We want our own joint servo for the next robot kits: a digital metal gear servo in the standard size, made for us under contract, 50,000 a year. Buyers are hobbyists and schools. They stall servos, run them on dusty floors and put up to twenty in one robot, so keep each under 70 g. On 7.4 V it should stall at 22 kg cm and turn 60 degrees unloaded in 0.2 s or less, over 300 degrees of travel. In normal use it carries 2.2 kg on a 30 mm arm for long spells. Play at the arm has to stay under 1 degree, and a stalled joint mustn't burn out.

It must fit our existing brackets. They take a body 40.5 x 20.3 mm and 40 mm between its flat top and bottom, with the output 10.15 mm from the cable end. They screw to both faces with 2 mm tapping screws, going 4 mm into the top and 3 mm into the bottom. From the output axis the screws sit at 17.8, 20.85 and 23.9 mm, in two rows 14.4 mm apart, plus one on the centre line at 27.9 mm. The bracket leaves a 15 mm opening round the output, and the same below, and 5 mm beyond the end for the cable exit. The arm fits the usual 25-tooth, 5.9 mm spline with an M3 screw. Its other side has a 6 mm bearing that must run in line with the output, kept on by a 2.5 mm tapping screw. The robot supplies 4.8 to 8.4 V at up to 3 A and 500 to 2,500 microsecond pulses, through the usual three-way 2.54 mm plug on a 200 mm lead.

Price is middle of the market: not a toy, not a premium part. The maker cuts small gears and moulds plastics. Their finest hob is module 0.3, and they can't grind a bore under 3 mm.

**Design reasoning**

**What the bracket leaves me**

22 kg cm is 2.16 N m. The supply may reach 8.4 V, where a stalled motor pulls 8.4/7.4 harder, so the teeth and bearings must also face about 2.45 N m. The everyday load is 2.2 kg at 30 mm, or 0.65 N m. Kit builders will also drive links from a short horn, so I add a side pull on a 20 mm horn as a load case.

The body is fixed at 40.5 x 20.3 x 40 mm. With walls of 1.3 mm at the upper seam, the gear room is 38 x 17.7 mm. That width decides most of the gearing.

I stand the motor upright at the end away from the cable. Laid along the case it would need a bevel or worm pair, with thrust on the motor shaft. Upright, the height adds up exactly: floor 1.3, parts under the board 2.1, board 1, motor 19, deck 2, gear room 10.9 and roof 3.7 make 40 mm.

**236 to 1 in a 17.7 mm room**

The motor is a brushed 17 x 19 mm type, 2.75 ohm. Behind its bridge and fuse it gives 12.9 mN m stalled and 13,100 rpm free at 7.4 V. A ratio of 236 gives 13,100/236 = 55.5 rpm, or 333 degrees a second. The torque is 12.9 mN m x 236 x 0.71 = 2.16 N m, so the train must be at least 71% efficient.

Three meshes would lose less. But if the last one keeps its 2.75 to 1, the other two need 9.3 each: 83 teeth against 9, or 25 mm across even at module 0.3. That doesn't fit, so I use four: 9:50, 13:46 and 11:48 at module 0.3, then 12:33 at module 0.5. The largest wheel is 17.2 mm across its tips, with about 0.2 mm to each wall.

The axes stand in one row, 11.27 and 8.87 mm apart. The first and third compound gears share the middle axis. The second turns above the motor, on the motor's own axis. Its wheel is a hollow hat that runs over a moulded tower. The motor pinion turns inside that tower and meets the first wheel through a window.

The last mesh carries 2.16/0.00825 = 262 N at the pitch line, 279 N along the line of action. With a 4 mm face and a combined flank radius of 0.75 mm, the contact stress is 0.418 x √(279 x 206,000/(4 x 0.75)) ≈ 1,800 MPa. An aluminium wheel would still see about 1,300 MPa, far past its yield. The last three meshes are therefore 16MnCr5, case-hardened on both sides. At 8.4 V such flanks see about 2,000 MPa, against 2,400 for short loads; the worst roots, in the third mesh, see 134/(2.5 x 0.3) x 4.3 ≈ 770 MPa, against 860. The first wheel sees only about 10 N from the motor pinion, so it can be 7075 aluminium, against brass.

Cutting each compound gear from one piece would need a gap for the hob to run out beside the larger wheel, and I have no height for that. Instead each pinion is hobbed over its full length, its teeth are turned down at one end, and that end is pressed into a broached, toothed hole in its wheel. Torque passes through the tooth shapes as well as the grip.

**Bores too small to grind**

The middle axis is a bought 2 mm hardened dowel, and the gears turn on it. Hardening moves a bore, and this shop can't grind one under 3 mm. The first pinion is lightly loaded, so it gets a bore reamed wide, to 2.03 mm. The third pinion carries the most, so its bore is ground at 3 mm and lined with a bronze sleeve, reamed after pressing.

The second pinion is only 2.76 mm across its tooth roots. A 2 mm bore would leave 0.38 mm of rim, so it has ground journals instead, in two sintered bushes.

The dowel's upper end pushes with about 250 N when stalled at 8.4 V. Straight into plastic over 2.3 mm that is 54 MPa. A 6 mm brass bush at each end cuts it to about a third. The dowel itself bends, to about 1,400 MPa (169 N x 6.55 mm); its fatigue over many stalls must be worked out before release.

**Output shaft and bearings**

Two 6 x 12 x 3 mm ball bearings hold the output, 13.9 mm between centres, with the gear between them. The upper one takes 279 x 7.2/13.9 = 145 N from the mesh. A link on a 20 mm horn pulls 108 N, and in the worst direction adds another 145 N. That makes 290 N against a static rating of 295 N; at 8.4 V it is about 330 N. Plain bores in the case would be cheaper, but their wear would show directly as play at the arm.

The shaft is sintered steel, because pressing forms both the horn spline and the serration for the gear. Journals, slot and thread are machined afterwards.

**Knowing where the arm is**

The sensor is a potentiometer directly under the shaft. On the third gear it would turn 825 degrees and miss the play in the last mesh. Its 1.58 mm tab is a light push fit in a 1.56 mm slot, so no play lies between shaft and sensor. The track covers 330 degrees, 15 more than needed at each end.

There is no mechanical stop. A pin on top of the output gear would strike the third wheel, which overlaps it only 0.4 mm above. The controller ends the travel, and the shaft and sensor can turn right round without damage.

**Three mouldings and four long screws**

The motor goes in from below and the gears from above, with a deck between, so the case has three parts. A case split lengthwise would put the bearing seats across a parting line. In milled aluminium my estimate of 16 g for the case doubles, and the servo passes 70 g. Moulded PA6-GF30 suits the volume.

Four 2 x 35 mm screws run from the top cover through the middle case and thread into the bottom cover. Their heads sit 0.6 mm below the top, so the bracket lies flat. The idler is a stub moulded on the bottom cover, in line with the output. The lower bracket holes are 3.6 mm deep, because the motor's end is 4.4 mm above the underside.

**Wires and assembly**

The 1 mm board lies against the motor's end cap. It is screwed to a post and soldered to the motor's two tabs. A resettable fuse in the motor's lead carries 0.9 A and opens within seconds of a stall at 7.4 V, whatever the processor does. The 200 mm lead leaves through a soft relief held in a notch between two shells. The sensor has its own keyed plug.

The middle case's bushes and bearing are pressed in first. Motor, sensor, board with its lead, relief and bottom cover follow from below. The first gear is set down beside the tower and slid 2.3 mm into mesh, and the dowel goes through it. Then come the second gear, the output and the third gear, then grease and the top cover. Removing the four screws opens the gears for service; changing a motor means unsoldering the board.

**Against the brief**

- Stall torque, 22 kg cm at 7.4 V: not shown yet. The train must reach 71%. I expect about 77% with a MoS2 pressure grease; plain oil would fall short. To be confirmed on the bench with a warm motor, which needs a stronger winding if it fails.
- Speed: to be tested. It is 60/333 = 0.18 s by calculation, before the drag of gears and grease.
- Travel, 300 degrees: not met yet. Gears and sensor allow it, but the firmware that ends it isn't written yet.
- 2.2 kg at 30 mm: not met yet. The motor draws about 0.77 A, which a 0.9 A fuse holds only up to about 40 °C. Its 1.6 W of heat over 65 cm² of case adds about 25 °C, so a larger fuse is needed, and its stall times worked out again. The heat in a closed plastic case is to be tested.
- Play: to be tested. I estimate 0.5 degrees from the teeth and up to 0.4 from the bores. Just 0.02 mm more between the last two axes adds another 0.1, so the moulds must be corrected to that distance.
- Mass under 70 g: to be weighed. I specify 65 g: about 63 g by my tally, much of it in the steel gears, bearings and bushes, and about 2 g for the lead. Chips, solder, grease and felt washer aren't drawn and must fit in the other 5 g.
- Stall protection: not met yet. At 4.8 V the fuse may take minutes or not open at all, so the firmware must cut the current first, and that isn't written yet. As a processor can hang, a separate watchdog chip lets the bridge drive only while the processor keeps pulsing it, and switches it off 0.1 s after the last pulse. This is to be tested by halting the processor in a stall at 4.8 V. Like the board's other chips, the watchdog is listed with the circuit and not drawn.
- Body, bracket screws, spline and idler: met. The bosses are 12.8 mm across in the 15 mm openings, and the cable exit stands 4.4 mm out.
- Supply: not met yet. A stall at 8.4 V draws 2.9 A by calculation, so a motor of slightly low resistance would pass 3 A. So would a reversal at full speed, unless the firmware brakes first. The board therefore measures the supply, and the firmware must brake before each reversal and hold the motor's mean voltage to 7.4 V, where a stall draws 2.9 x 7.4/8.4 = 2.6 A. Lead and plug are as asked; reading the pulses is to be tested with the firmware.
- Dust: not met yet. The seams have lips, though the lower ones stop beside the motor, and the shaft has no seal. It needs a greased felt washer between the upper boss and the arm, its thickness and drag to be tried with your arm. The lower seam needs a bead of sealant beside the motor.
- Price: not costed; the maker's quote is needed.

The weakest point is the upper bearing. With the train at the 77% I expect, a stalled 20 mm link at 8.4 V puts 330 x 77/71 = 358 N on it, a fifth past its static rating. The voltage limit brings that down to 315 N, still 7% past. This stays open: I must find a stronger bearing, or you must agree to bar links under 30 mm, where it carries 262 N. Either way the play must be measured again after repeated stalls on the shortest link.

The model that follows doesn't yet include the firmware with its voltage limit, the larger fuse, the felt washer or the sealant. All must be built in and tested before you release the servo for production.

design.py (build123d, millimetres) builds the pieces and their assembly, and ends with product, the parts list, where each made piece names the folder of its shop programs. Its other words: bodies: what moves as one, the first standing still; joins: how the copies of a body hold; joints: a tree, each at 0 in the pose drawn; couples: gears, screws, belts and cables; cables: drawn only; order: each copy with the way it comes from, and how far; show: about six seconds of the product at work; stands: false if it is held, hung or bolted down; mounted: what a wall, door or bench holds; yearly: how many are made in a year; spec: the ratings, loads, sizes and flows of such a product; drives: what moves each axis; tools: tool points with their payload; tolerances: datums, sizes and fits that matter, by piece. Part 1 of 2:

FILE: design.py
"""Digital robot joint servo, standard size: 22 kg cm, 300 degrees, metal gears."""

import math
from collections import namedtuple

from build123d import *


# Case. Heights count from its underside; x points to the cable end.
LENGTH, WIDTH, HEIGHT = 40.5, 20.3, 40
CORNER_R = 1.5
LOW_SEAM, HIGH_SEAM = 10.8, 27.8
DRAFT, BOTTOM_DRAFT, RECESS_DRAFT = 0.6, 1.5, 2
EDGE_ANGLE, EDGE_HIGH = 30, 1.2  # chamfer round top and bottom
SCREW_X, SCREW_Y = 17.95, 7.7
RECESS_R, RECESS_DEEP, RECESS_EDGE_R = 2.15, 1.9, 0.3
BOSS_D, BOSS_H, BOSS_EDGE_R = 12.8, 0.5, 0.35
SHAFT_HOLE = 6.3
BRACKET_D, BRACKET_Y = 1.6, 7.2  # for 2 mm tapping screws
BRACKET_X, BRACKET_PITCH, BRACKET_END_X = -10.75, 3.05, -17.8
DIMPLE_D, DIMPLE_END_D, DIMPLE_DEEP, DIMPLE_END_X, PIP_D, PIP_H = 3.1, 2.7, 0.35, -14.6, 1, 0.2
LABEL_L, LABEL_H, LABEL_R, LABEL_Z = 32.8, 14.8, 1.5, 18.7
LABEL_T, LABEL_PLAY, LABEL_SUNK = 0.1, 0.1, 0.15
PANEL_L, PANEL_H, PANEL_X, PANEL_Z, PANEL_DEEP = 10.1, 5, 5.5, 7.9, 0.1  # field for the batch stamp
ROOM_L, ROOM_W, POST_R = 38, 17.7, 2.05  # inside of the shells
LIP_T, LIP_H, LIP_PLAY, LEAD_IN = 0.8, 0.9, 0.05, 0.3
GUIDE_T, GUIDE_H, GUIDE_TO = 0.9, 3, 5  # up to this x the upper lips are higher, and find the cover before the shafts do
SKIN, FLOOR_T, RIB_T = 1.6, 1.3, 1  # top wall, floor and ribs
INSIDE_CORNER_R, INSIDE_EDGE_R = 0.6, 0.4
SCREW_HOLE, SCREW_PILOT, PILOT_MOUTH, PILOT_FLOOR = 2.2, 1.7, 2, 1.8
BRACKET_DEEP, LOW_BRACKET_DEEP, BRACKET_BOSS_R, BRACKET_FLOOR = 5, 3.6, 1.8, 0.6
DECK, DECK_T, CEILING = 25.4, 2, 36.3  # floor and roof of the gear chamber
STUB_D, STUB_H, STUB_HOLE, STUB_DEEP, STUB_BOSS_D = 6, 3, 2.1, 5, 4  # idler for the bracket's 6 mm bearing and 2.5 mm screw

# Gear train, 236 : 1: module, teeth, profile shift, backlash, pressure angle
Teeth = namedtuple("Teeth", "module count shift backlash angle", defaults=(0.02, 20))
MOTOR_PINION, WHEEL_1 = Teeth(0.3, 9, 0.45, 0), Teeth(0.3, 50, -0.45, 0.06)
PINION_1, WHEEL_2 = Teeth(0.3, 13, 0.5), Teeth(0.3, 46, -0.5)
PINION_2, WHEEL_3 = Teeth(0.3, 11, 0.35), Teeth(0.3, 48, -0.35)
PINION_3, OUTPUT_WHEEL = Teeth(0.5, 12, 0.3, 0.01), Teeth(0.5, 33, -0.3, 0.02)
CENTRE_PLAY = 0.02
WHEEL_1_FACE, WHEEL_2_FACE, WHEEL_3_FACE, OUTPUT_FACE = 1, 1.6, 2.5, 4
MOTOR_PINION_L, PINION_1_L, PINION_2_L, PINION_3_L = 2, 3.2, 4.4, 7
HAT_D, HAT_BORE, HAT_H, HAT_ROOF = 9.2, 7.6, 6, 1.5  # hollow hub of wheel 2
SEAT_TIGHT, TOOTH_EDGE = 0.04, 0.2  # pinions in their wheels
STEEL_SEAT_TIGHT = 0.03  # less where a slim pinion goes into a steel wheel
FILM, END_FLOAT, WHEEL_GAP = 0.05, 0.15, 0.4  # under each gear, over it, and between output and wheel 3
PIN_D, PIN_L, PIN_LEAD, SLEEVE_BORE = 2, 15, 0.35, 2.02  # a hardened m6 dowel, shut in between deck and cover
PINION_1_BORE = 2.03  # reamed wide for the hardening, since no bore under 3 can be ground
SPINDLE_D, SPINDLE_L = 1.985, 2.1  # journals of pinion 2, which is too slim for a bore
SLEEVE_D, SLEEVE_TIGHT, SLEEVE_HEAD = 3, 0.025, 0.4  # bronze lining of pinion 3, since no bore under 3 can be ground
BUSH_D, BUSH_H, BUSH_BORE, BUSH_TIGHT = 6, 2.3, 2.01, 0.04  # spreads the pin's load in the plastic
SINTER_D, SINTER_H, SINTER_BORE = 4, 2, 2  # oil-filled bushes of pinion 2
BUSH_EDGE, TIP_RELIEF_D = 0.2, 2.6
TOWER_D, TOWER_BORE, WINDOW_X, WINDOW_TOP = 7, 4.2, 0.75, 28.2

# Output shaft: the standard 25-tooth servo spline, 5.9 across, with an M3 thread for the horn screw
SPLINE_TEETH, SPLINE_D, SPLINE_ROOT, SPLINE_LAND, SPLINE_L, SPLINE_EDGE = 25, 5.9, 5.35, 0.16, 4.6, 0.4
OUTPUT_X, SHAFT_TOP = 10.1, 44.6
HORN_THREAD, HORN_SINK = 3, 3.5
SHAFT_KEYS, COLLAR_T = Teeth(0.5, 21, 0), 1  # the serration on which the output gear is pressed, down to a collar
HORN_THREAD_L, HORN_DRILL, HORN_DRILL_L = 5, 2.5, 7
BEARING_BORE, BEARING_D, BEARING_W, RING_T, RING_EDGE = 6, 12, 3, 0.7, 0.15  # MR126, in the cover and in the deck
HUB_D, RECESS_D, RING_RELIEF, HOUSING_T = 6.8, 10.8, 0.2, 1.2  # each shoulder meets one ring only
JOURNAL_PLAY, SEAT_FLATS, FLATS_TIGHT = 0.01, 12, 0.08  # the mouldings grip bearings and sintered bushes by flats that crush
SLOT_L, SLOT_W, SLOT_DEEP, SLOT_TOLERANCE = 4.2, 1.56, 2.3, 0.012  # drives the sensor, whose plastic tab is a light push fit in it
TRAVEL = 300  # ended by the controller; the output is stopless, and the sensor turns all round

# Motor, sensor and board
MOTOR_D, MOTOR_L, MOTOR_CAP, MOTOR_BOSS_D, MOTOR_BOSS_H = 17, 19, 2, 6.15, 1.2
MOTOR_SHAFT_D, MOTOR_SHAFT_OUT, MOTOR_SHAFT_FLAT, MOTOR_SHAFT_TIGHT = 1.5, 4, 0.1, 0.018
MOTOR_SCREW_D, MOTOR_SCREW_L, MOTOR_SCREW_Y, MOTOR_SCREW_HOLE, MOTOR_THREAD_L = 1.6, 4, 5.5, 1.8, 2.6
MOTOR_TAB_Y, MOTOR_TAB_W, MOTOR_TAB_T, MOTOR_TAB_L = 3.4, 1.2, 0.3, 2.2
ARMATURE_D, ARMATURE_L, COMMUTATOR_D, MOTOR_END_T = 11, 11, 3.5, 1
MOTOR_RIB_X, MOTOR_RIB_H, PILOT_PLAY, ROOM_PLAY = 5, 9, 0.05, 0.15  # pilots centre motor and sensor; ribs only keep them in place
MOTOR_END_RIB_X = 3.5  # the ribs at the case's end stand clear of the screw posts
POT_W, POT_H, POT_BUSH_D, POT_BUSH_H, POT_SHAFT_D = 11, 4.6, 4.5, 1, 3
POT_EAR_X, POT_EAR_D, POT_EAR_T, POT_RIB_X = -8, 4.2, 1, 3
POT_LUG_Y, POT_LUG_L, POT_TAB_T, POT_TAB_L, POT_TAB_EDGE = 4.3, 1.5, 1.58, 2.2, 0.4
SHORT_SCREW_L, TIP_ROOM = 5, 0.5
BOARD_T, BOARD_W, BOARD_FROM, BOARD_TO, BOARD_PLAY = 1, 15.4, -15.6, 15.5, 0.3
BOARD_POST_Y, BOARD_POST_D, BOARD_POST_CORE = -5, 3.8, 2
PITCH = 2.54  # of the plug and of the wire holes
LEAD_HOLE_X, LEAD_HOLE, TAB_HOLE = 6.9, 1, 1.4

# Keyed connector of the sensor, JST SH with three ways, at the board's open side
SOCKET_X, SOCKET_Y, SOCKET_W, SOCKET_L, SOCKET_H, SOCKET_PITCH = 12, -3.3, 5, 4.25, 2.9, 1
INSERT_W, INSERT_H, INSERT_L, INSERT_KEY, INSERT_TIGHT, GRIP_L = 4, 1.9, 3, 0.4, 0.02, 2
SENSOR_WIRE_D, SENSOR_WIRE_R = 0.6, 2

# Case screws, strain relief and lead
SCREW_D, SCREW_HEAD_D, SCREW_HEAD_H = 2, 3.4, 1.3
SCREW_L = 35
SCREW_TURNS = (20, 35, 40, 15)
WIRE_D, LEAD_Z = 1.25, 8.7
FLANGE_W, FLANGE_H, FLANGE_T = 6.4, 5.2, 1.25
NOSE_W, NOSE_H, NOSE_OUT, NOSE_ROOT_R = 5, 2.5, 4.4, 0.5
NECK_W, NECK_BELOW = 5, 1.3
INNER_FLANGE_W, INNER_FLANGE_H, INNER_FLANGE_T = 9, 7, 1.5  # it rises behind the middle case's wall
GRIP_H = 1  # the relief squeezes the wires by a fifth
PLUG_L, PLUG_W, PLUG_T = 14, 7.9, 2.6  # JR servo plug, three sockets at 2.54
LEAD_L, COIL_X, COIL_R, COIL_TURNS = 200, 63, 12, 2


def pitch_d(gear):
    return gear.module * gear.count


def tip_d(gear):
    return pitch_d(gear) + 2 * gear.module * (1 + gear.shift)


def root_d(gear):
    return pitch_d(gear) - 2 * gear.module * (1.25 - gear.shift)


def seat_d(pinion):
    """The pinion's teeth are turned down to this where they enter the wheel."""
    return round(pitch_d(pinion) + 2 * pinion.module * pinion.shift, 1)


# Places that follow from the sizes
MIDDLE_X = OUTPUT_X - (pitch_d(OUTPUT_WHEEL) + pitch_d(PINION_3)) / 2 - CENTRE_PLAY
MOTOR_X = MIDDLE_X - (pitch_d(WHEEL_3) + pitch_d(PINION_2)) / 2 - CENTRE_PLAY
UNDER_DECK = DECK - DECK_T
GEAR_1_Z = UNDER_DECK + BUSH_H + FILM
GEAR_3_Z = GEAR_1_Z + PINION_1_L + FILM
GEAR_TOP = GEAR_3_Z + PINION_3_L
COVER_BUSH_Z = GEAR_TOP + END_FLOAT
PINION_2_Z = GEAR_TOP - PINION_2_L
WHEEL_2_Z = PINION_2_Z + HAT_ROOF - HAT_H
TOWER_BUSH_Z = PINION_2_Z - FILM - SINTER_H
TOWER_TOP = PINION_2_Z - END_FLOAT
PILOT_D = MOTOR_BOSS_D + PILOT_PLAY
OUTPUT_Z = GEAR_TOP - WHEEL_3_FACE - WHEEL_GAP - OUTPUT_FACE
LOW_BEARING_Z = DECK - BEARING_W
JOURNAL_D = BEARING_BORE - JOURNAL_PLAY
SHAFT_L, SHAFT_FOOT = SHAFT_TOP - OUTPUT_Z, LOW_BEARING_Z - OUTPUT_Z  # on the output shaft, heights count from the gear's underside
HUB_TOP, HUB_FOOT = CEILING - END_FLOAT - OUTPUT_Z, DECK - OUTPUT_Z
RECESS_H = BEARING_W + RING_RELIEF
POT_Z = DECK - RECESS_H - HOUSING_T
POT_EAR_Z = POT_Z - POT_H + POT_EAR_T
POT_SCREW_X = OUTPUT_X + POT_EAR_X
BOARD_TOP = UNDER_DECK - MOTOR_L
BOARD_Z = BOARD_TOP - BOARD_T
BOARD_SCREW = (POT_SCREW_X, BOARD_POST_Y)
LIP_L, LIP_W = ROOM_L - 2 * LIP_PLAY, ROOM_W - 2 * LIP_PLAY
WELL_L, WELL_W = LIP_L - 2 * LIP_T, LIP_W - 2 * LIP_T
CORNERS = [(a * SCREW_X, b * SCREW_Y) for a, b in ((1, 1), (-1, 1), (-1, -1), (1, -1))]
BRACKET_HOLES = [(BRACKET_X + k * BRACKET_PITCH, s * BRACKET_Y) for s in (1, -1) for k in (-1, 0, 1)] + [(BRACKET_END_X, 0)]
MOTOR_SCREWS = [(MOTOR_X, s * MOTOR_SCREW_Y) for s in (1, -1)]
TAB_HOLES = [(MOTOR_X, s * MOTOR_TAB_Y) for s in (1, -1)]
LEAD_HOLES = [(LEAD_HOLE_X, k * PITCH) for k in (-1, 0, 1)]  # ground, supply, signal
UP = (Align.CENTER, Align.CENTER, Align.MIN)
DOWN = (Align.CENTER, Align.CENTER, Align.MAX)


def level(z):
    return Plane.XY.offset(z)


def lean(height, angle=DRAFT):
    return height * math.tan(math.radians(angle))


def polar(radius, angle):
    return radius * math.cos(angle), radius * math.sin(angle)


def half_tooth(gear, radius):
    """Half the angle that an involute tooth takes at this radius."""
    pressure = math.radians(gear.angle)
    thickness = gear.module * (math.pi / 2 + 2 * gear.shift * math.tan(pressure)) - gear.backlash
    roll = math.acos(min(pitch_d(gear) / 2 * math.cos(pressure) / radius, 1))
    return thickness / pitch_d(gear) + math.tan(pressure) - pressure - math.tan(roll) + roll


def tooth_gaps(gear):
    """What the hob takes from the blank; a tooth stays on +x."""
    middle, top = math.pi / gear.count, tip_d(gear) / 2 + 0.05 * gear.module
    root = root_d(gear) / 2
    start = max(root, pitch_d(gear) / 2 * math.cos(math.radians(gear.angle)))
    radii = [start + (top - start) * (k / 5) ** 1.5 for k in range(6)]
    with BuildSketch() as gap:
        with BuildLine():
            rims, feet = [], []
            for side in (-1, 1):
                flank = [polar(r, side * (middle - half_tooth(gear, r))) for r in radii]
                feet.append(polar(root, side * (middle - half_tooth(gear, root))))
                rims.append(flank[-1])
                Spline(*flank)
                if start > root:
                    Line(feet[-1], flank[0])
            Line(*feet)
            Polyline(rims[0], (top + gear.module, 0), rims[1])
        make_face()
    with BuildSketch() as gaps:
        with PolarLocations(0, gear.count, start_angle=math.degrees(middle)):
            add(gap.sketch)
    return gaps.sketch


def toothed_hole(pinion):
    """Corners of the broached hole for a pinion's turned-down teeth: it follows their flanks, and its flats grip their tips."""
    flat = (seat_d(pinion) - (STEEL_SEAT_TIGHT if pinion in (PINION_2, PINION_3) else SEAT_TIGHT)) / 2
    outer, inner = flat / math.cos(half_tooth(pinion, flat)), root_d(pinion) / 2 + 0.35 * pinion.module
    radii = [inner + (outer - inner) * k / 5 for k in range(6)]
    steps = [(r, -1) for r in radii] + [(r, 1) for r in reversed(radii)]
    return [polar(r, 2 * math.pi * k / pinion.count + side * half_tooth(pinion, r)) for k in range(pinion.count) for r, side in steps]


def spline_corners():
    pitch, land = 2 * math.pi / SPLINE_TEETH, SPLINE_LAND / SPLINE_D
    steps = [(SPLINE_D, -land), (SPLINE_D, land), (SPLINE_ROOT, pitch / 2)]
    return [polar(d / 2, k * pitch + angle) for k in range(SPLINE_TEETH) for d, angle in steps]


def turned(*profile):
    """Half section of a round piece, as (diameter, z)."""
    with BuildSketch(Plane.XZ) as section:
        Polygon(*[(d / 2, z) for d, z in profile], align=None)
    return section.sketch


def drafted(plan, height, angle=DRAFT):
    """The plan raised by height, or sunk if that is negative, narrowing by the draft as it goes."""
    bodies = []
    for face in plan.faces():
        prism = Solid.extrude(face, (0, 0, height))
        walls = [f for f in prism.faces() if abs(f.normal_at().Z) < 1e-6]
        bodies.append(prism.draft(walls, Plane(face.center(), z_dir=(0, 0, height)), angle))
    return bodies


def chamber(length, width, z, height):
    """What the core leaves hollow in a shell, with its inside corners rounded."""
    with BuildSketch(level(z)) as plan:
        add(room(length, width, 0))
        offset(amount=-INSIDE_CORNER_R)
        offset(amount=INSIDE_CORNER_R)
    with BuildPart() as core:
        add(drafted(plan.sketch, height))
        fillet(core.faces().sort_by(Axis.Z)[-1 if height > 0 else 0].edges(), INSIDE_EDGE_R)
    return core.part


def cored_hole(d, depth):
    """A hole with draft that rises from the current places and is d across at its far end."""
    return Cone(d / 2 + lean(depth), d / 2, depth, align=UP, mode=Mode.SUBTRACT)


def mouth(d, size=LEAD_IN):
    """The lead-in of a hole of d that rises from the current places."""
    return Cone(d / 2 + size, d / 2 - size, 2 * size, align=UP, mode=Mode.SUBTRACT)


def facing(x, y, z, way):
    """The frame of a hole that starts here and goes up (1) or down (-1)."""
    return Plane((x, y, z), x_dir=(1, 0, 0), z_dir=(0, 0, way))


def seat(d, depth, relief_d, relief, edge, flats=True):
    """The room for a pressed ring, along z from its mouth: lead-in, seat, shoulder."""
    across = d - (FLATS_TIGHT if flats else BUSH_TIGHT)
    with BuildPart() as room_for:
        with BuildSketch():
            if flats:
                RegularPolygon(across / 2, SEAT_FLATS, major_radius=False)
            else:
                Circle(across / 2)
        extrude(amount=depth)
        Cone(across / 2 + edge, across / 2 - edge, 2 * edge, align=UP)
        Cylinder(relief_d / 2, depth + relief, align=UP)
    return room_for.part


def corner_patches(radius):
    """The four corners of the case, each rounded about its screw."""
    with BuildSketch() as patches:
        for x, y in CORNERS:
            with Locations((x + math.copysign(radius, x), y + math.copysign(radius, y))):
                RectangleRounded(4 * radius, 4 * radius, radius)
    return patches.sketch


def room(length, width, z, post=POST_R):
    """The inside of a shell between the four screw posts."""
    with BuildSketch(level(z)) as plan:
        Rectangle(length, width)
        add(corner_patches(post), mode=Mode.SUBTRACT)
    return plan.sketch


def lips(z, thick):
    """Four tongues that enter the next shell between its posts."""
    with BuildSketch(level(z)) as plan:
        Rectangle(LIP_L, 2 * (SCREW_Y - POST_R - INSIDE_CORNER_R))
        Rectangle(2 * (SCREW_X - POST_R - INSIDE_CORNER_R), LIP_W)
        Rectangle(LIP_L - 2 * thick, LIP_W - 2 * thick, mode=Mode.SUBTRACT)
    return plan.sketch


def upper_lips():
    """Low beside the output wheel, high elsewhere."""
    with BuildSketch(level(HIGH_SEAM)) as guides:
        add(lips(0, GUIDE_T))
        with Locations((GUIDE_TO, 0)):
            Rectangle(LENGTH, WIDTH, align=(Align.MIN, Align.CENTER), mode=Mode.SUBTRACT)
    with BuildPart() as tongues:
        extrude(guides.sketch, GUIDE_H)
        tops = tongues.edges().group_by(Axis.Z)[-1]
        chamfer([e for e in tops if abs(e.center().Y) > (LIP_W - LIP_T / 2) / 2 or abs(e.center().X) > (LIP_L - LIP_T / 2) / 2], LEAD_IN)
    with BuildPart() as low:
        extrude(lips(HIGH_SEAM, GUIDE_T), LIP_H)
        chamfer(low.edges().group_by(Axis.Z)[-1], RING_RELIEF)
        add(tongues.part)
    return low.part


def outline(z, inset=0.0):
    with BuildSketch(level(z)) as plan:
        RectangleRounded(LENGTH - 2 * inset, WIDTH - 2 * inset, CORNER_R - inset)
    return plan.sketch


def bracket_pads(z):
    """Plastic round the bracket holes, joined to the walls."""
    reach = 2 * BRACKET_BOSS_R
    with BuildSketch(level(z)) as plan:
        for side in (1, -1):
            with Locations((BRACKET_X - BRACKET_PITCH, side * (BRACKET_Y + BRACKET_BOSS_R))):
                RectangleRounded(4 * BRACKET_PITCH + reach, 2 * reach, BRACKET_BOSS_R)
        with Locations((BRACKET_END_X - BRACKET_BOSS_R, 0)):
            SlotOverall(2 * reach, reach)
        Rectangle(ROOM_L + LIP_T, ROOM_W + LIP_T, mode=Mode.INTERSECT)
    return plan.sketch


def side_wall(side, z, seam, angle):
    """The plane of a long side at height z, facing out; the shell is widest at its seam."""
    tilt = math.radians(angle)
    return Plane((0, side * (WIDTH / 2 - lean(seam - z, angle)), z), x_dir=(-side, 0, 0), z_dir=(0, side * math.cos(tilt), -math.sin(tilt)))


def make_top_cover():
    shoulder = HEIGHT - EDGE_HIGH
    inset = lean(shoulder - HIGH_SEAM)
    bushes = [(MIDDLE_X, BUSH_D, BUSH_H, False), (MOTOR_X, SINTER_D, SINTER_H, True)]
    with BuildPart() as cover:
        add(drafted(outline(HIGH_SEAM), shoulder - HIGH_SEAM))
        add(drafted(outline(shoulder, inset), EDGE_HIGH, EDGE_ANGLE))
        with Locations((OUTPUT_X, 0, HEIGHT)):
            Cylinder(BOSS_D / 2, BOSS_H, align=UP)
        fillet(cover.faces().sort_by(Axis.Z)[-1].edges(), BOSS_EDGE_R)
        add(drafted(level(HEIGHT - RECESS_DEEP) * corner_patches(RECESS_R), RECESS_DEEP + BOSS_H, -RECESS_DRAFT), mode=Mode.SUBTRACT)
        rim = cover.faces().filter_by_position(Axis.Z, HEIGHT - FILM, HEIGHT + FILM).sort_by(SortBy.AREA)[-1].outer_wire().edges()
        fillet([e for e in rim if e.length < 2 * RECESS_R], RECESS_EDGE_R)
        # Gear chamber
        add(chamber(ROOM_L, ROOM_W, HIGH_SEAM, CEILING - HIGH_SEAM), mode=Mode.SUBTRACT)
        add(drafted(bracket_pads(CEILING), HEIGHT - BRACKET_DEEP - RIB_T - CEILING))
        # Pockets that core the roof between bearing housing, bush bosses and ribs
        with BuildSketch(level(CEILING)) as pockets:
            start = BRACKET_END_X + BRACKET_BOSS_R + LEAD_IN
            with Locations((start, 0)):
                Rectangle(ROOM_L / 2 - INSIDE_CORNER_R - start, ROOM_W - 2 * INSIDE_CORNER_R, align=(Align.MIN, Align.CENTER))
            add(corner_patches(RECESS_R + RIB_T), mode=Mode.SUBTRACT)
            add(offset(bracket_pads(0), LEAD_IN, mode=Mode.PRIVATE), mode=Mode.SUBTRACT)
            Rectangle(LENGTH, RIB_T, mode=Mode.SUBTRACT)
            with Locations((OUTPUT_X, 0)):
                Circle(BEARING_D / 2 + HOUSING_T, mode=Mode.SUBTRACT)
                for turn in (-45, 0, 45):  # ribs from the housing to walls and posts
                    Rectangle(HOUSING_T, LENGTH, rotation=turn, mode=Mode.SUBTRACT)
                Rectangle(OUTPUT_X - MIDDLE_X, 2 * PIN_D, align=(Align.MAX, Align.CENTER), mode=Mode.SUBTRACT)
            for x, d, _, _ in bushes:
                with Locations((x, 0)):
                    Circle(d / 2 + HOUSING_T, mode=Mode.SUBTRACT)
                    Rectangle(RIB_T, WIDTH, mode=Mode.SUBTRACT)
        extrude(pockets.sketch, HEIGHT - SKIN - CEILING, mode=Mode.SUBTRACT)
        # Bearing seat and bush sockets
        with Locations((OUTPUT_X, 0, CEILING)):
            add(seat(BEARING_D, BEARING_W, RECESS_D, RING_RELIEF, LEAD_IN), mode=Mode.SUBTRACT)
            Cylinder(SHAFT_HOLE / 2, HEIGHT, align=UP, mode=Mode.SUBTRACT)
        for x, d, height, flats in bushes:
            with Locations((x, 0, CEILING)):
                add(seat(d, COVER_BUSH_Z + height - CEILING, TIP_RELIEF_D, LEAD_IN, BUSH_EDGE, flats), mode=Mode.SUBTRACT)
        with Locations(*[(x, y, HEIGHT) for x, y in BRACKET_HOLES]):
            Hole(BRACKET_D / 2, BRACKET_DEEP)
        with Locations(*[(x, y, HIGH_SEAM) for x, y in CORNERS]):
            cored_hole(SCREW_HOLE, HEIGHT - RECESS_DEEP - HIGH_SEAM)
        # Two dimples, each with a pip
        for x, d in ((MIDDLE_X, DIMPLE_D), (DIMPLE_END_X, DIMPLE_END_D)):
            ball = (d**2 / 4 + DIMPLE_DEEP**2) / (2 * DIMPLE_DEEP)
            with Locations((x, 0, HEIGHT - DIMPLE_DEEP + ball)):
                Sphere(ball, rotation=(90, 0, 0), mode=Mode.SUBTRACT)
            with Locations((x, 0, HEIGHT - DIMPLE_DEEP + PIP_H)):
                Cone(PIP_D / 2 + PIP_H / 2, PIP_D / 2 - PIP_H / 2, 2 * PIP_H, align=DOWN)
    return cover.part


def tower(d, top):
    """A drafted round on the motor's axis that is d across on the deck."""
    with BuildPart() as column:
        with Locations((MOTOR_X, 0, DECK)):
            Cone(d / 2, d / 2 - lean(top - DECK), top - DECK, align=UP)
    return column.part


def toward_middle():
    """All that lies on wheel 1's side of the tower's window."""
    with BuildPart() as side:
        with Locations((MOTOR_X + WINDOW_X, 0, 0)):
            Box(TOWER_D, 2 * TOWER_D, HEIGHT, align=(Align.MIN, Align.CENTER, Align.MIN))
    return side.part


def pinion_room():
    """The motor's pilot, a whole ring, and above it the room under the tower's roof, open toward wheel 1."""
    with BuildPart() as core:
        with Locations((MOTOR_X, 0, UNDER_DECK)):
            Cylinder(PILOT_D / 2, DECK_T, align=UP)
        add(tower(PILOT_D, WINDOW_TOP))
        add(toward_middle(), mode=Mode.INTERSECT)
        with Locations((MOTOR_X, 0, UNDER_DECK)):
            Cone(PILOT_D / 2 + LEAD_IN, PILOT_D / 2, LEAD_IN, align=UP)
            Cylinder(PILOT_D / 2, MOTOR_BOSS_H + PILOT_PLAY, align=UP)
            Cone(TOWER_BORE / 2 + lean(WINDOW_TOP - UNDER_DECK), TOWER_BORE / 2, WINDOW_TOP - UNDER_DECK, align=UP)
    return core.part


def make_middle_case():
    with BuildPart() as case:
        add(drafted(outline(HIGH_SEAM), LOW_SEAM - HIGH_SEAM))
        for side in (1, -1):
            with BuildSketch(side_wall(side, LABEL_Z, HIGH_SEAM, DRAFT).offset(-LABEL_SUNK)):
                RectangleRounded(LABEL_L + 2 * LABEL_PLAY, LABEL_H + 2 * LABEL_PLAY, LABEL_R + LABEL_PLAY)
            extrude(amount=2 * LABEL_SUNK, mode=Mode.SUBTRACT)
        # Motor room, lips, and the well over the gear deck, whose sides guide wheel 1 into mesh
        add(chamber(ROOM_L, ROOM_W, LOW_SEAM, UNDER_DECK - LOW_SEAM), mode=Mode.SUBTRACT)
        add(upper_lips())
        add(drafted(room(LIP_L - 2 * GUIDE_T, LIP_W - 2 * GUIDE_T, DECK), HIGH_SEAM + GUIDE_H - DECK, -DRAFT), mode=Mode.SUBTRACT)
        # Ribs that cradle the motor
        with BuildSketch(level(UNDER_DECK)) as cradle:
            with Locations((MOTOR_X - MOTOR_END_RIB_X, 0), (MOTOR_X + MOTOR_RIB_X, 0)):
                Rectangle(RIB_T, ROOM_W + LIP_T)
            with Locations((MOTOR_X, 0)):
                Circle(MOTOR_D / 2 + ROOM_PLAY, mode=Mode.SUBTRACT)
        add(drafted(cradle.sketch, -MOTOR_RIB_H))
        # Housing of the lower bearing, joined to the board's post, and the floor under the pin's bush
        with BuildSketch(level(UNDER_DECK)) as housing:
            with Locations((OUTPUT_X, 0)):
                Circle(BEARING_D / 2 + HOUSING_T)
                Rectangle(OUTPUT_X - POT_SCREW_X, RIB_T / 2 - BOARD_POST_Y, align=(Align.MAX, Align.MAX))
        add(drafted(housing.sketch, POT_Z - UNDER_DECK))
        with BuildSketch(level(UNDER_DECK)) as floor:
            with Locations((MIDDLE_X, 0)):
                Circle(BUSH_D / 2 + HOUSING_T)
            with Locations((MOTOR_X, 0)):
                Circle(MOTOR_D / 2 + ROOM_PLAY, mode=Mode.SUBTRACT)
        add(drafted(floor.sketch, -HOUSING_T))
        # Ribs that key the sensor, cross rib and screw boss
        with BuildSketch(level(UNDER_DECK)) as keys:
            with Locations((OUTPUT_X - POT_RIB_X, 0), (OUTPUT_X + POT_RIB_X, 0)):
                Rectangle(RIB_T, ROOM_W + LIP_T)
            Rectangle(LENGTH, POT_W + ROOM_PLAY, mode=Mode.SUBTRACT)
            with Locations((POT_SCREW_X, 0)):
                Rectangle(RIB_T, ROOM_W + LIP_T)
                Circle(POT_EAR_D / 2)
        add(drafted(keys.sketch, POT_EAR_Z - UNDER_DECK))
        # Post that carries the board, cored from the deck and tied to the wall
        tie_z = LOW_SEAM + LIP_H + LEAD_IN
        with Locations((*BOARD_SCREW, BOARD_TOP)):
            Cone(BOARD_POST_D / 2, BOARD_POST_D / 2 + lean(UNDER_DECK - BOARD_TOP), UNDER_DECK - BOARD_TOP, align=UP)
        with BuildSketch(level(UNDER_DECK)) as tie:
            with Locations(BOARD_SCREW):
                Rectangle(HOUSING_T, (ROOM_W + LIP_T) / 2 + BOARD_POST_Y, align=(Align.CENTER, Align.MAX))
        add(drafted(tie.sketch, tie_z - UNDER_DECK))
        with Locations(facing(*BOARD_SCREW, DECK, -1)):
            cored_hole(BOARD_POST_CORE, DECK - LOW_SEAM)
        for place, under_head in (((POT_SCREW_X, 0, POT_EAR_Z), POT_EAR_T), ((*BOARD_SCREW, BOARD_TOP), BOARD_T)):
            with Locations(place):
                Cylinder(SCREW_PILOT / 2, SHORT_SCREW_L - under_head + TIP_ROOM, align=UP, mode=Mode.SUBTRACT)
                mouth(SCREW_PILOT)
        # Bearing seat, the sensor's pilot and the socket of the pin's bush
        with Locations(facing(OUTPUT_X, 0, DECK, -1)):
            add(seat(BEARING_D, BEARING_W, RECESS_D, RING_RELIEF, LEAD_IN), mode=Mode.SUBTRACT)
        with Locations((OUTPUT_X, 0, POT_Z)):
            Cylinder((POT_BUSH_D + PILOT_PLAY) / 2, HOUSING_T, align=UP, mode=Mode.SUBTRACT)
            mouth(POT_BUSH_D + PILOT_PLAY)
        with Locations(facing(MIDDLE_X, 0, DECK, -1)):
            add(seat(BUSH_D, DECK_T, TIP_RELIEF_D, 0, BUSH_EDGE, flats=False), mode=Mode.SUBTRACT)
        # Tower over the motor pinion, which carries gear 2; its roof stays within the pilot, through which it is cored
        add(tower(TOWER_D, TOWER_TOP) - toward_middle())
        add(tower(PILOT_D, TOWER_TOP))
        add(pinion_room(), mode=Mode.SUBTRACT)
        with Locations(facing(MOTOR_X, 0, TOWER_TOP, -1)):
            add(seat(SINTER_D, TOWER_TOP - TOWER_BUSH_Z, TIP_RELIEF_D, LEAD_IN, BUSH_EDGE), mode=Mode.SUBTRACT)
        with Locations(*[(x, y, DECK) for x, y in MOTOR_SCREWS]):
            Hole(MOTOR_SCREW_HOLE / 2, DECK_T)
        for seam, way in ((LOW_SEAM, 1), (HIGH_SEAM, -1)):
            with Locations(*[facing(x, y, seam, way) for x, y in CORNERS]):
                cored_hole(SCREW_HOLE, (HIGH_SEAM - LOW_SEAM) / 2)
    return case.part


def make_bottom_cover():
    inset = lean(LOW_SEAM - EDGE_HIGH, BOTTOM_DRAFT)
    with BuildPart() as cover:
        add(drafted(outline(LOW_SEAM), EDGE_HIGH - LOW_SEAM, BOTTOM_DRAFT))
        add(drafted(outline(EDGE_HIGH, inset), -EDGE_HIGH, EDGE_ANGLE))
        with BuildSketch(side_wall(-1, PANEL_Z, LOW_SEAM, BOTTOM_DRAFT)):
            with Locations((PANEL_X, 0)):
                Rectangle(PANEL_L, PANEL_H)
        extrude(amount=PANEL_DEEP, both=True, mode=Mode.SUBTRACT)
        # Lips and the room for board and motor
        extrude(lips(LOW_SEAM, LIP_T), LIP_H)
        chamfer(cover.edges().group_by(Axis.Z)[-1], RING_RELIEF)
        add(chamber(WELL_L, WELL_W, LOW_SEAM, FLOOR_T - LOW_SEAM), mode=Mode.SUBTRACT)
        add(drafted(bracket_pads(FLOOR_T), LOW_BRACKET_DEEP + BRACKET_FLOOR - FLOOR_T))
        with BuildSketch(level(LOW_SEAM)):  # the lips stop short of the motor
            with Locations((-LENGTH / 2, 0)):
                Rectangle(LENGTH + 2 * (MOTOR_X + MOTOR_RIB_X + RIB_T), WIDTH)
        extrude(amount=LIP_H, mode=Mode.SUBTRACT)
        with BuildSketch(level(LOW_BRACKET_DEEP + BRACKET_FLOOR)) as bay:
            with Locations((MOTOR_X, 0)):
                Rectangle(2 * MOTOR_RIB_X, MOTOR_D + 2 * ROOM_PLAY)
                Rectangle(MOTOR_D + 2 * ROOM_PLAY, 2 * (SCREW_Y - POST_R - LIP_PLAY))
        add(drafted(bay.sketch, LOW_SEAM, -BOTTOM_DRAFT - DRAFT), mode=Mode.SUBTRACT)
        # Notch for the strain relief
        with BuildSketch(level(LEAD_Z - NECK_BELOW)) as notch:
            with Locations((ROOM_L / 2, 0)):
                Rectangle(FLANGE_W, NECK_W)
        add(drafted(notch.sketch, LOW_SEAM, -DRAFT), mode=Mode.SUBTRACT)
        # Idler stub in line with the output
        with Locations((OUTPUT_X, 0, 0)):
            Cylinder(BOSS_D / 2, BOSS_H, align=DOWN)
        fillet(cover.faces().sort_by(Axis.Z)[0].edges(), BOSS_EDGE_R)
        with Locations((OUTPUT_X, 0, 0)):
            Cylinder(STUB_D / 2 - JOURNAL_PLAY, STUB_H, align=DOWN)
        chamfer(cover.faces().sort_by(Axis.Z)[0].edges(), LEAD_IN)
        with Locations((OUTPUT_X, 0, FLOOR_T)):
            Cone(STUB_BOSS_D / 2 + LEAD_IN, STUB_BOSS_D / 2, STUB_DEEP - STUB_H + BRACKET_FLOOR - FLOOR_T, align=UP)
        with Locations((OUTPUT_X, 0, -STUB_H)):
            Cylinder(STUB_HOLE / 2, STUB_DEEP, align=UP, mode=Mode.SUBTRACT)
        # Bracket holes and the pilots of the case screws
        with Locations(*BRACKET_HOLES):
            Cylinder(BRACKET_D / 2, LOW_BRACKET_DEEP, align=UP, mode=Mode.SUBTRACT)
        with Locations(*[facing(x, y, LOW_SEAM, -1) for x, y in CORNERS]):
            cored_hole(SCREW_PILOT - 2 * lean(LOW_SEAM - PILOT_FLOOR - PILOT_MOUTH), LOW_SEAM - PILOT_FLOOR)
            cored_hole(SCREW_HOLE, PILOT_MOUTH)
    return cover.part


def wire_way():
    """The slot through the relief, with a funnel at the nose from which the wires are threaded."""
    with BuildPart() as way:
        with BuildSketch(Plane.YZ.offset(WELL_L / 2 - LIP_PLAY - INNER_FLANGE_T)):
            SlotOverall(3 * WIRE_D, GRIP_H)
        extrude(amount=LENGTH)
        for inward, flare in ((2 * LEAD_IN, 0), (0, 2 * LEAD_IN)):
            with BuildSketch(Plane.YZ.offset(LENGTH / 2 + NOSE_OUT - inward)):
                SlotOverall(3 * WIRE_D + flare, GRIP_H + flare)
        loft()
        with BuildSketch(Plane.YZ.offset(LENGTH / 2 + NOSE_OUT)):
            SlotOverall(3 * WIRE_D + 2 * LEAD_IN, GRIP_H + 2 * LEAD_IN)
        extrude(amount=LENGTH)
    return way.part


def make_strain_relief():
    """Built about the lead's axis, x from the middle of the case."""
    inside, outside = WELL_L / 2 - LIP_PLAY, LENGTH / 2
    with BuildPart() as relief:
        with BuildSketch(Plane.YZ.offset(outside)):
            RectangleRounded(FLANGE_W, FLANGE_H, LEAD_IN)
        extrude(amount=FLANGE_T)
        with BuildSketch(Plane.YZ.offset(outside + FLANGE_T)):
            RectangleRounded(NOSE_W, NOSE_H, NOSE_ROOT_R)
        extrude(amount=NOSE_OUT - FLANGE_T)
        root = relief.faces().filter_by(Plane.YZ).sort_by(Axis.X)[-2]
        fillet(root.inner_wires()[0].edges(), NOSE_ROOT_R)
        # Neck and inner flange
        with Locations((inside, 0, -NECK_BELOW)):
            Box(outside - inside, NECK_W, NECK_BELOW + LOW_SEAM - LEAD_Z, align=(Align.MIN, Align.CENTER, Align.MIN))
        with BuildSketch(Plane.YZ.offset(inside)):
            with Locations((0, -FLANGE_H / 2)):
                RectangleRounded(INNER_FLANGE_W, INNER_FLANGE_H, LEAD_IN, align=(Align.CENTER, Align.MIN))
        extrude(amount=-INNER_FLANGE_T)
        with Locations((inside, 0, 0)):  # between the bottom cover's lips it bears on the middle case
            Box(ROOM_L / 2 - LIP_PLAY - inside, NECK_W, INNER_FLANGE_H - FLANGE_H / 2, align=(Align.MIN, Align.CENTER, Align.MIN))
        add(wire_way(), mode=Mode.SUBTRACT)
    return relief.part


def make_label():
    with BuildPart() as label:
        with BuildSketch():
            RectangleRounded(LABEL_L, LABEL_H, LABEL_R)
        extrude(amount=LABEL_T)
    return label.part


def make_output_shaft():
    collar, keyed = tip_d(SHAFT_KEYS), seat_d(SHAFT_KEYS)
    with BuildPart() as shaft:
        revolve(turned(
            (0, SHAFT_FOOT), (JOURNAL_D - 2 * LEAD_IN, SHAFT_FOOT), (JOURNAL_D, SHAFT_FOOT + LEAD_IN), (JOURNAL_D, HUB_FOOT),
            (HUB_D, HUB_FOOT), (HUB_D, -COLLAR_T), (collar, -COLLAR_T), (collar, 0), (keyed, 0),
            (keyed, OUTPUT_FACE - LEAD_IN), (keyed - 2 * LEAD_IN, OUTPUT_FACE), (HUB_D, OUTPUT_FACE), (HUB_D, HUB_TOP),
            (JOURNAL_D, HUB_TOP), (JOURNAL_D, SHAFT_L - SPLINE_EDGE), (JOURNAL_D - 2 * SPLINE_EDGE, SHAFT_L), (0, SHAFT_L)), Axis.Z)
        extrude(level(-COLLAR_T) * tooth_gaps(SHAFT_KEYS), COLLAR_T + OUTPUT_FACE, mode=Mode.SUBTRACT)
        with BuildSketch(level(SHAFT_L - SPLINE_L)):
            Circle(HUB_D / 2)
            Polygon(*spline_corners(), align=None, mode=Mode.SUBTRACT)
        extrude(amount=SPLINE_L, mode=Mode.SUBTRACT)
        with Locations((0, 0, SHAFT_L)):
            CounterSinkHole(HORN_THREAD / 2, HORN_SINK / 2, HORN_THREAD_L, 90)
            Hole(HORN_DRILL / 2, HORN_DRILL_L)
        # Slot for the sensor's tab
        with BuildSketch(level(SHAFT_FOOT)):
            SlotOverall(SLOT_L, SLOT_W)
        extrude(amount=SLOT_DEEP, mode=Mode.SUBTRACT)
        chamfer(shaft.faces().sort_by(Axis.Z)[0].inner_wires()[0].edges(), LEAD_IN)
    return shaft.part


def pinion_profile(gear, length, seat_l):
    """Outside of a pinion's blank, from the seat's end up."""
    tip, edge = tip_d(gear), TOOTH_EDGE
    foot = [(seat_d(gear) - 2 * edge, 0), (seat_d(gear), edge), (seat_d(gear), seat_l), (tip, seat_l)] if seat_l else [(tip - 2 * edge, 0), (tip, edge)]
    return foot + [(tip, length - edge), (tip - 2 * edge, length)]


def pinion(gear, length, seat_l, bore=0, lead=0):
    """The bore's lead-in is at the end away from the seat."""
    hole = [(bore + 2 * lead, length), (bore, length - lead)] if lead else [(bore, length)]
    with BuildPart() as body:
        revolve(turned((bore, 0), *pinion_profile(gear, length, seat_l), *hole), Axis.Z)
        extrude(tooth_gaps(gear), length, mode=Mode.SUBTRACT)
    return body.part


def make_motor_pinion():
    bore = MOTOR_SHAFT_D - MOTOR_SHAFT_TIGHT
    with BuildPart() as body:
        add(pinion(MOTOR_PINION, MOTOR_PINION_L, 0))
        with BuildSketch():  # the shaft's section with its flat
            Circle(bore / 2)
            with Locations((bore - MOTOR_SHAFT_FLAT, 0)):
                Rectangle(bore, bore, mode=Mode.SUBTRACT)
        extrude(amount=MOTOR_PINION_L, mode=Mode.SUBTRACT)
    return body.part


def make_first_pinion():
    return pinion(PINION_1, PINION_1_L, WHEEL_1_FACE, PINION_1_BORE, LEAD_IN)


def make_second_pinion():
    with BuildPart() as body:
        with Locations((0, 0, -SPINDLE_L)):
            Cylinder(SPINDLE_D / 2, PINION_2_L + 2 * SPINDLE_L, align=UP)
        chamfer(body.edges().filter_by(GeomType.CIRCLE), LEAD_IN)
        add(pinion(PINION_2, PINION_2_L, HAT_ROOF))
    return body.part


def make_third_pinion():
    return pinion(PINION_3, PINION_3_L, WHEEL_3_FACE, SLEEVE_D, SLEEVE_HEAD)


def make_pinion_sleeve():
    """Its tapered head stops in the lead-in of pinion 3, and runs on pinion 1."""
    outside = SLEEVE_D + SLEEVE_TIGHT
    with BuildPart() as sleeve:
        revolve(turned(
            (SLEEVE_BORE, LEAD_IN), (SLEEVE_BORE + 2 * LEAD_IN, 0), (SLEEVE_D + 2 * SLEEVE_HEAD, 0), (outside, SLEEVE_HEAD - SLEEVE_TIGHT / 2),
            (outside, PINION_3_L - 2 * BUSH_EDGE), (outside - BUSH_EDGE, PINION_3_L), (SLEEVE_BORE, PINION_3_L)), Axis.Z)
    return sleeve.part


def sink_d(on_pinion):
    """The lead-in of a toothed hole starts just outside its corners."""
    return seat_d(on_pinion) + 2 * FILM


def pinion_seat(on_pinion, top):
    """What is taken from a wheel for its pinion: the toothed hole, and its lead-in in the face at top."""
    with BuildPart() as cutter:
        with BuildSketch():
            Polygon(*toothed_hole(on_pinion), align=None)
        extrude(amount=top)
        with Locations((0, 0, top)):
            Cone(sink_d(on_pinion) / 2 - 2 * LEAD_IN, sink_d(on_pinion) / 2, 2 * LEAD_IN, align=DOWN)
    return cutter.part


def wheel(gear, face, on_pinion):
    with BuildPart() as body:
        Cylinder(tip_d(gear) / 2, face, align=UP)
        extrude(tooth_gaps(gear), face, mode=Mode.SUBTRACT)
        add(pinion_seat(on_pinion, face), mode=Mode.SUBTRACT)
    return body.part


def make_first_wheel():
    return wheel(WHEEL_1, WHEEL_1_FACE, PINION_1)


def make_third_wheel():
    return wheel(WHEEL_3, WHEEL_3_FACE, PINION_3)


def make_output_gear():
    return wheel(OUTPUT_WHEEL, OUTPUT_FACE, SHAFT_KEYS)


def make_second_wheel():
    tip, under = tip_d(WHEEL_2), HAT_H - HAT_ROOF
    with BuildPart() as hat:
        revolve(turned(
            (0, under), (HAT_BORE, under), (HAT_BORE, 0), (tip, 0), (tip, WHEEL_2_FACE), (HAT_D, WHEEL_2_FACE),
            (HAT_D, HAT_H - LEAD_IN), (HAT_D - 2 * LEAD_IN, HAT_H), (0, HAT_H)), Axis.Z)
        extrude(tooth_gaps(WHEEL_2), WHEEL_2_FACE, mode=Mode.SUBTRACT)
        add(pinion_seat(PINION_2, HAT_H), mode=Mode.SUBTRACT)
    return hat.part


def make_pin_bush():
    """Knurled outside, to hold in the moulding."""
    with BuildPart() as bush:
        Cylinder(BUSH_D / 2, BUSH_H, align=UP)
        chamfer(bush.edges().filter_by(GeomType.CIRCLE), BUSH_EDGE)
        with Locations((0, 0, BUSH_H)):
            CounterSinkHole(BUSH_BORE / 2, BUSH_BORE / 2 + LEAD_IN, BUSH_H, 90)
    return bush.part


def board_outline():
    """Under the motor it narrows, to lie between the bottom cover's bracket pads."""
    radius = BRACKET_BOSS_R + BOARD_PLAY
    with BuildSketch() as plan:
        with Locations((BOARD_FROM, 0)):
            Rectangle(BOARD_TO - BOARD_FROM, BOARD_W, align=(Align.MIN, Align.CENTER))
        for side in (1, -1):
            with Locations((BRACKET_X + BRACKET_PITCH + radius, side * (BRACKET_Y + radius))):
                RectangleRounded(LENGTH, 4 * radius, radius, align=(Align.MAX, Align.CENTER), mode=Mode.SUBTRACT)
    return plan.sketch


def make_board():
    with BuildPart() as board:
        extrude(board_outline(), BOARD_T)
        for holes, d in ((TAB_HOLES, TAB_HOLE), (LEAD_HOLES, LEAD_HOLE), ([BOARD_SCREW], SCREW_HOLE)):
            with Locations(*holes):
                Hole(d / 2)
    return board.part

# Bought parts
def make_gear_pin():
    with BuildPart() as pin:
        end = PIN_D - 2 * lean(PIN_LEAD, 30)
        revolve(turned((0, 0), (end, 0), (PIN_D, PIN_LEAD), (PIN_D, PIN_L - PIN_LEAD), (end, PIN_L), (0, PIN_L)), Axis.Z)
    return pin.part


def make_spindle_bush():
    with BuildPart() as bush:
        Cylinder(SINTER_D / 2, SINTER_H, align=UP)
        Cylinder(SINTER_BORE / 2, SINTER_H, align=UP, mode=Mode.SUBTRACT)
        chamfer(bush.edges().filter_by(GeomType.CIRCLE), BUSH_EDGE)
    return bush.part


def make_inner_ring():
    with BuildPart() as ring:
        Cylinder(BEARING_BORE / 2 + RING_T, BEARING_W, align=UP)
        Cylinder(BEARING_BORE / 2, BEARING_W, align=UP, mode=Mode.SUBTRACT)
        chamfer(ring.edges().filter_by(GeomType.CIRCLE).group_by(SortBy.RADIUS)[0], RING_EDGE)
    return ring.part


def make_outer_ring():
    """One body with its balls and cage"""
    lip, gap, sunk = BEARING_D - 2 * RING_T, BEARING_BORE + 2 * (RING_T + FILM), 0.15
    with BuildPart() as ring:
        revolve(turned((gap, sunk), (lip, sunk), (lip, 0), (BEARING_D, 0), (BEARING_D, BEARING_W), (lip, BEARING_W), (lip, BEARING_W - sunk), (gap, BEARING_W - sunk)), Axis.Z)
        chamfer(ring.edges().filter_by(GeomType.CIRCLE).group_by(SortBy.RADIUS)[-1], RING_EDGE)
    return ring.part


def pan_screw(d, length, head_d, head_h, point):
    with BuildPart() as screw:
        Cylinder(head_d / 2, head_h, align=UP)
        fillet(screw.edges().group_by(Axis.Z)[-1], 0.45 * head_h)
        with BuildSketch(level(head_h)) as cross:
            Rectangle(0.76 * head_d, 0.25 * head_d)
            Rectangle(0.25 * head_d, 0.76 * head_d)
            fillet(cross.vertices().sort_by_distance((0, 0, 0))[:4], 0.2 * head_d)
        with Locations((0, 0, head_h)):
            cone = Cone(0.14 * head_d, 0.44 * head_d, 0.85 * head_h, align=DOWN, mode=Mode.PRIVATE)
        add(extrude(cross.sketch, -head_h, mode=Mode.PRIVATE) & cone, mode=Mode.SUBTRACT)
        revolve(turned((0, 0), (d, 0), (d, point - length), (0.7 * d, -length), (0, -length)), Axis.Z)
    return screw.part


def make_motor_can():
    """Front face on z = 0."""
    with BuildPart() as can:
        Cylinder(MOTOR_D / 2, MOTOR_L - MOTOR_CAP, align=DOWN)
        fillet(can.edges().group_by(Axis.Z)[-1], 0.6)
        Cylinder(MOTOR_D / 2 - 0.2, MOTOR_L, align=DOWN)
        Cylinder(MOTOR_BOSS_D / 2, MOTOR_BOSS_H, align=UP)
        with Locations((0, 0, MOTOR_BOSS_H)):
            Hole(MOTOR_SHAFT_D / 2 + 0.02, MOTOR_L)
        with Locations((0, 0, -MOTOR_THREAD_L - MOTOR_END_T / 2)):
            Cylinder(ARMATURE_D / 2 + 0.25, MOTOR_L - MOTOR_THREAD_L - MOTOR_CAP - MOTOR_END_T / 2, align=DOWN, mode=Mode.SUBTRACT)
        with Locations((0, MOTOR_SCREW_Y), (0, -MOTOR_SCREW_Y)):
            Hole(MOTOR_SCREW_D / 2, MOTOR_THREAD_L)
        with Locations((0, MOTOR_TAB_Y, -MOTOR_L), (0, -MOTOR_TAB_Y, -MOTOR_L)):
            Box(MOTOR_TAB_W, MOTOR_TAB_T, MOTOR_TAB_L, align=DOWN)
    return can.part


def make_motor_rotor():
    with BuildPart() as shaft:
        with Locations((0, 0, MOTOR_SHAFT_OUT)):
            Cylinder(MOTOR_SHAFT_D / 2, MOTOR_SHAFT_OUT + MOTOR_L - MOTOR_BOSS_H - FILM, align=DOWN)
        chamfer(shaft.edges().group_by(Axis.Z)[-1], LEAD_IN)
        with Locations((MOTOR_SHAFT_D - MOTOR_SHAFT_FLAT, 0, MOTOR_SHAFT_OUT)):
            Box(MOTOR_SHAFT_D, MOTOR_SHAFT_D, MOTOR_PINION_L, align=DOWN, mode=Mode.SUBTRACT)
        with BuildSketch(level(-MOTOR_THREAD_L - MOTOR_END_T)):
            Circle(ARMATURE_D / 2)
            with PolarLocations(ARMATURE_D / 2, 3):
                Rectangle(ARMATURE_D / 2, MOTOR_END_T, mode=Mode.SUBTRACT)
        extrude(amount=-ARMATURE_L)
        with Locations((0, 0, -MOTOR_THREAD_L - MOTOR_END_T - ARMATURE_L)):
            Cylinder(COMMUTATOR_D / 2, MOTOR_CAP, align=DOWN)
    return shaft.part


def make_pot_body():
    """Mounting face on z = 0."""
    with BuildPart() as pot:
        with BuildSketch():
            RectangleRounded(POT_W, POT_W, 1)
        extrude(amount=-POT_H)
        with BuildSketch(level(-POT_H)):
            with Locations((POT_EAR_X / 2, 0)):
                SlotCenterToCenter(-POT_EAR_X, POT_EAR_D)
            with Locations((POT_EAR_X, 0)):
                Circle(SCREW_HOLE / 2, mode=Mode.SUBTRACT)
        extrude(amount=POT_EAR_T)
        Cylinder(POT_BUSH_D / 2, POT_BUSH_H, align=UP)
        with Locations((0, 0, POT_BUSH_H)):
            Hole(POT_SHAFT_D / 2 + 0.02, POT_H)
        with Locations(*[(k * PITCH, POT_LUG_Y, -POT_H) for k in (-1, 0, 1)]):
            Box(1, 0.3, POT_LUG_L, align=DOWN)
    return pot.part


def make_pot_shaft():
    top = LOW_BEARING_Z + SLOT_DEEP - LEAD_IN - POT_Z
    with BuildPart() as shaft:
        with Locations((0, 0, top)):
            Cylinder(POT_SHAFT_D / 2, top + POT_H - POT_BUSH_H - FILM, align=DOWN)
        with Locations((0, (POT_TAB_T + POT_SHAFT_D) / 2, top), (0, -(POT_TAB_T + POT_SHAFT_D) / 2, top)):
            Box(POT_SHAFT_D, POT_SHAFT_D, POT_TAB_L, align=DOWN, mode=Mode.SUBTRACT)
        chamfer(shaft.edges().group_by(Axis.Z)[-1], POT_TAB_EDGE)
    return shaft.part


def make_plug():
    """The wires enter at x = 0; the bevelled edges key it."""
    with BuildPart() as plug:
        Box(PLUG_L, PLUG_W, PLUG_T, align=(Align.MIN, Align.CENTER, Align.MIN))
        chamfer(plug.edges().filter_by(Axis.X).group_by(Axis.Z)[0], 0.6)
        for k in (-1, 0, 1):
            with Locations((PLUG_L, k * PITCH, PLUG_T / 2)):
                Box(PLUG_L, 0.9, 0.9, mode=Mode.SUBTRACT)
            with Locations((0.65 * PLUG_L, k * PITCH, PLUG_T)):
                Box(3, 1.5, 0.8, mode=Mode.SUBTRACT)
    return plug.part


def sensor_insert(play):
    """The part of the sensor's plug that enters the socket, along y from the mouth, with a key on each side."""
    with BuildPart() as insert:
        with BuildSketch(Plane.XZ):
            with Locations((0, SOCKET_H / 2)):
                Rectangle(INSERT_W - 2 * INSERT_KEY + play, INSERT_H + play)
            with Locations((0, (SOCKET_H + INSERT_H) / 2 - INSERT_KEY)):
                Rectangle(INSERT_W + play, 2 * INSERT_KEY + play)
        extrude(amount=-INSERT_L)
    return insert.part


def make_sensor_socket():
    """It stands on z = 0, its mouth at y = 0."""
    with BuildPart() as socket:
        Box(SOCKET_W, SOCKET_L, SOCKET_H, align=(Align.CENTER, Align.MIN, Align.MIN))
        add(sensor_insert(-INSERT_TIGHT), mode=Mode.SUBTRACT)
    return socket.part


def make_sensor_plug():
    with BuildPart() as plug:
        add(sensor_insert(0))
        chamfer(plug.faces().sort_by(Axis.Y)[-1].edges(), RING_EDGE)
        with Locations((0, 0, SOCKET_H / 2)):
            Box(SOCKET_W, GRIP_L, SOCKET_H - 2 * RING_EDGE, align=(Align.CENTER, Align.MAX, Align.CENTER))
    return plug.part


def meshed(gear, turn, mate, toward):
    """How far the mate is turned to fall into mesh; it lies at the angle toward from the gear."""
    return (toward + 180 + 180 / mate.count - (turn - toward) * gear.count / mate.count) % (360 / mate.count)


def at(x, y, z, turn=0):
    """A place on the case, which stands on its idler stub."""
    return Pos(x, y, z + STUB_H) * Rot(0, 0, turn)


def point(x, y, z):
    return [round(x, 3), round(y, 3), round(z + STUB_H, 3)]


GEAR_3_TURN = meshed(OUTPUT_WHEEL, 0, PINION_3, 180)
GEAR_2_TURN = meshed(WHEEL_3, GEAR_3_TURN, PINION_2, 180)
GEAR_1_TURN = meshed(WHEEL_2, GEAR_2_TURN, PINION_1, 0)
MOTOR_TURN = meshed(WHEEL_1, GEAR_1_TURN, MOTOR_PINION, 180)
PLUG_X = LENGTH / 2 + LEAD_L - 2 * math.pi * COIL_R * COIL_TURNS


def lead_wire(k):
    """One core of the lead: from its hole in the board, through the relief and round the coil, to the plug."""
    y, floor = k * WIRE_D, PLUG_T / 2 - STUB_H
    out, arch, quarters = [1, 0, 0], LEAD_Z - BOARD_TOP, 4 * COIL_TURNS
    fall = (LEAD_Z - floor) / quarters
    way = [
        ((LEAD_HOLE_X, k * PITCH, BOARD_TOP), [0, 0, 1]),
        ((LEAD_HOLE_X + arch, k * (PITCH + WIRE_D) / 2, LEAD_Z), out),
        ((WELL_L / 2 - INNER_FLANGE_T, y, LEAD_Z), out),
        ((LENGTH / 2 + NOSE_OUT, y, LEAD_Z), out),
    ]
    for n in range(quarters + 1):
        cos, sin = polar(1, n * math.pi / 2)
        slope = -fall / (COIL_R * math.pi / 2) if 0 < n < quarters else 0
        way.append(((COIL_X + (COIL_R + y) * sin, (COIL_R + y) * cos - COIL_R, LEAD_Z - n * fall), [round(cos), -round(sin), slope]))
    way.append(((PLUG_X, k * PITCH, floor), out))
    return {"d": WIRE_D, "finish": "black rubber", "through": [["case", point(*p), d] for p, d in way]}


def sensor_wire(k, colour):
    """From a lug of the sensor across the case and down to its plug: long enough to be drawn out at the side for plugging."""
    lug, bend = POT_Z - POT_H - POT_LUG_L, SENSOR_WIRE_R
    x, back, z = SOCKET_X + k * SOCKET_PITCH, SOCKET_Y - GRIP_L, BOARD_TOP + SOCKET_H / 2
    loop_x = OUTPUT_X + k * PITCH / 2
    way = [
        ((OUTPUT_X + k * PITCH, POT_LUG_Y, lug), [0, 0, -1]),
        ((loop_x, POT_LUG_Y - 2 * bend, lug - 2 * bend), [0, -1, 0]),
        ((x, back, lug - 0.5 * bend), [0, -1, 0]),
        ((x, back - bend, lug - 1.5 * bend), [0, 0, -1]),
        ((x, back - bend, z + bend), [0, 0, -1]),
        ((x, back, z), [0, 1, 0]),
    ]
    return {"d": SENSOR_WIRE_D, "finish": f"{colour} plastic", "through": [["case", point(*p), d] for p, d in way]}


if __name__ == "__main__":
    bush, label, inner_ring, outer_ring = make_pin_bush(), make_label(), make_inner_ring(), make_outer_ring()
    case_screw = pan_screw(SCREW_D, SCREW_L, SCREW_HEAD_D, SCREW_HEAD_H, 0.8)
    spindle_bush, short_screw = make_spindle_bush(), pan_screw(SCREW_D, SHORT_SCREW_L, SCREW_HEAD_D, SCREW_HEAD_H, 0.8)
    motor_screw = pan_screw(MOTOR_SCREW_D, MOTOR_SCREW_L, 3.2, 1.3, 0.2)
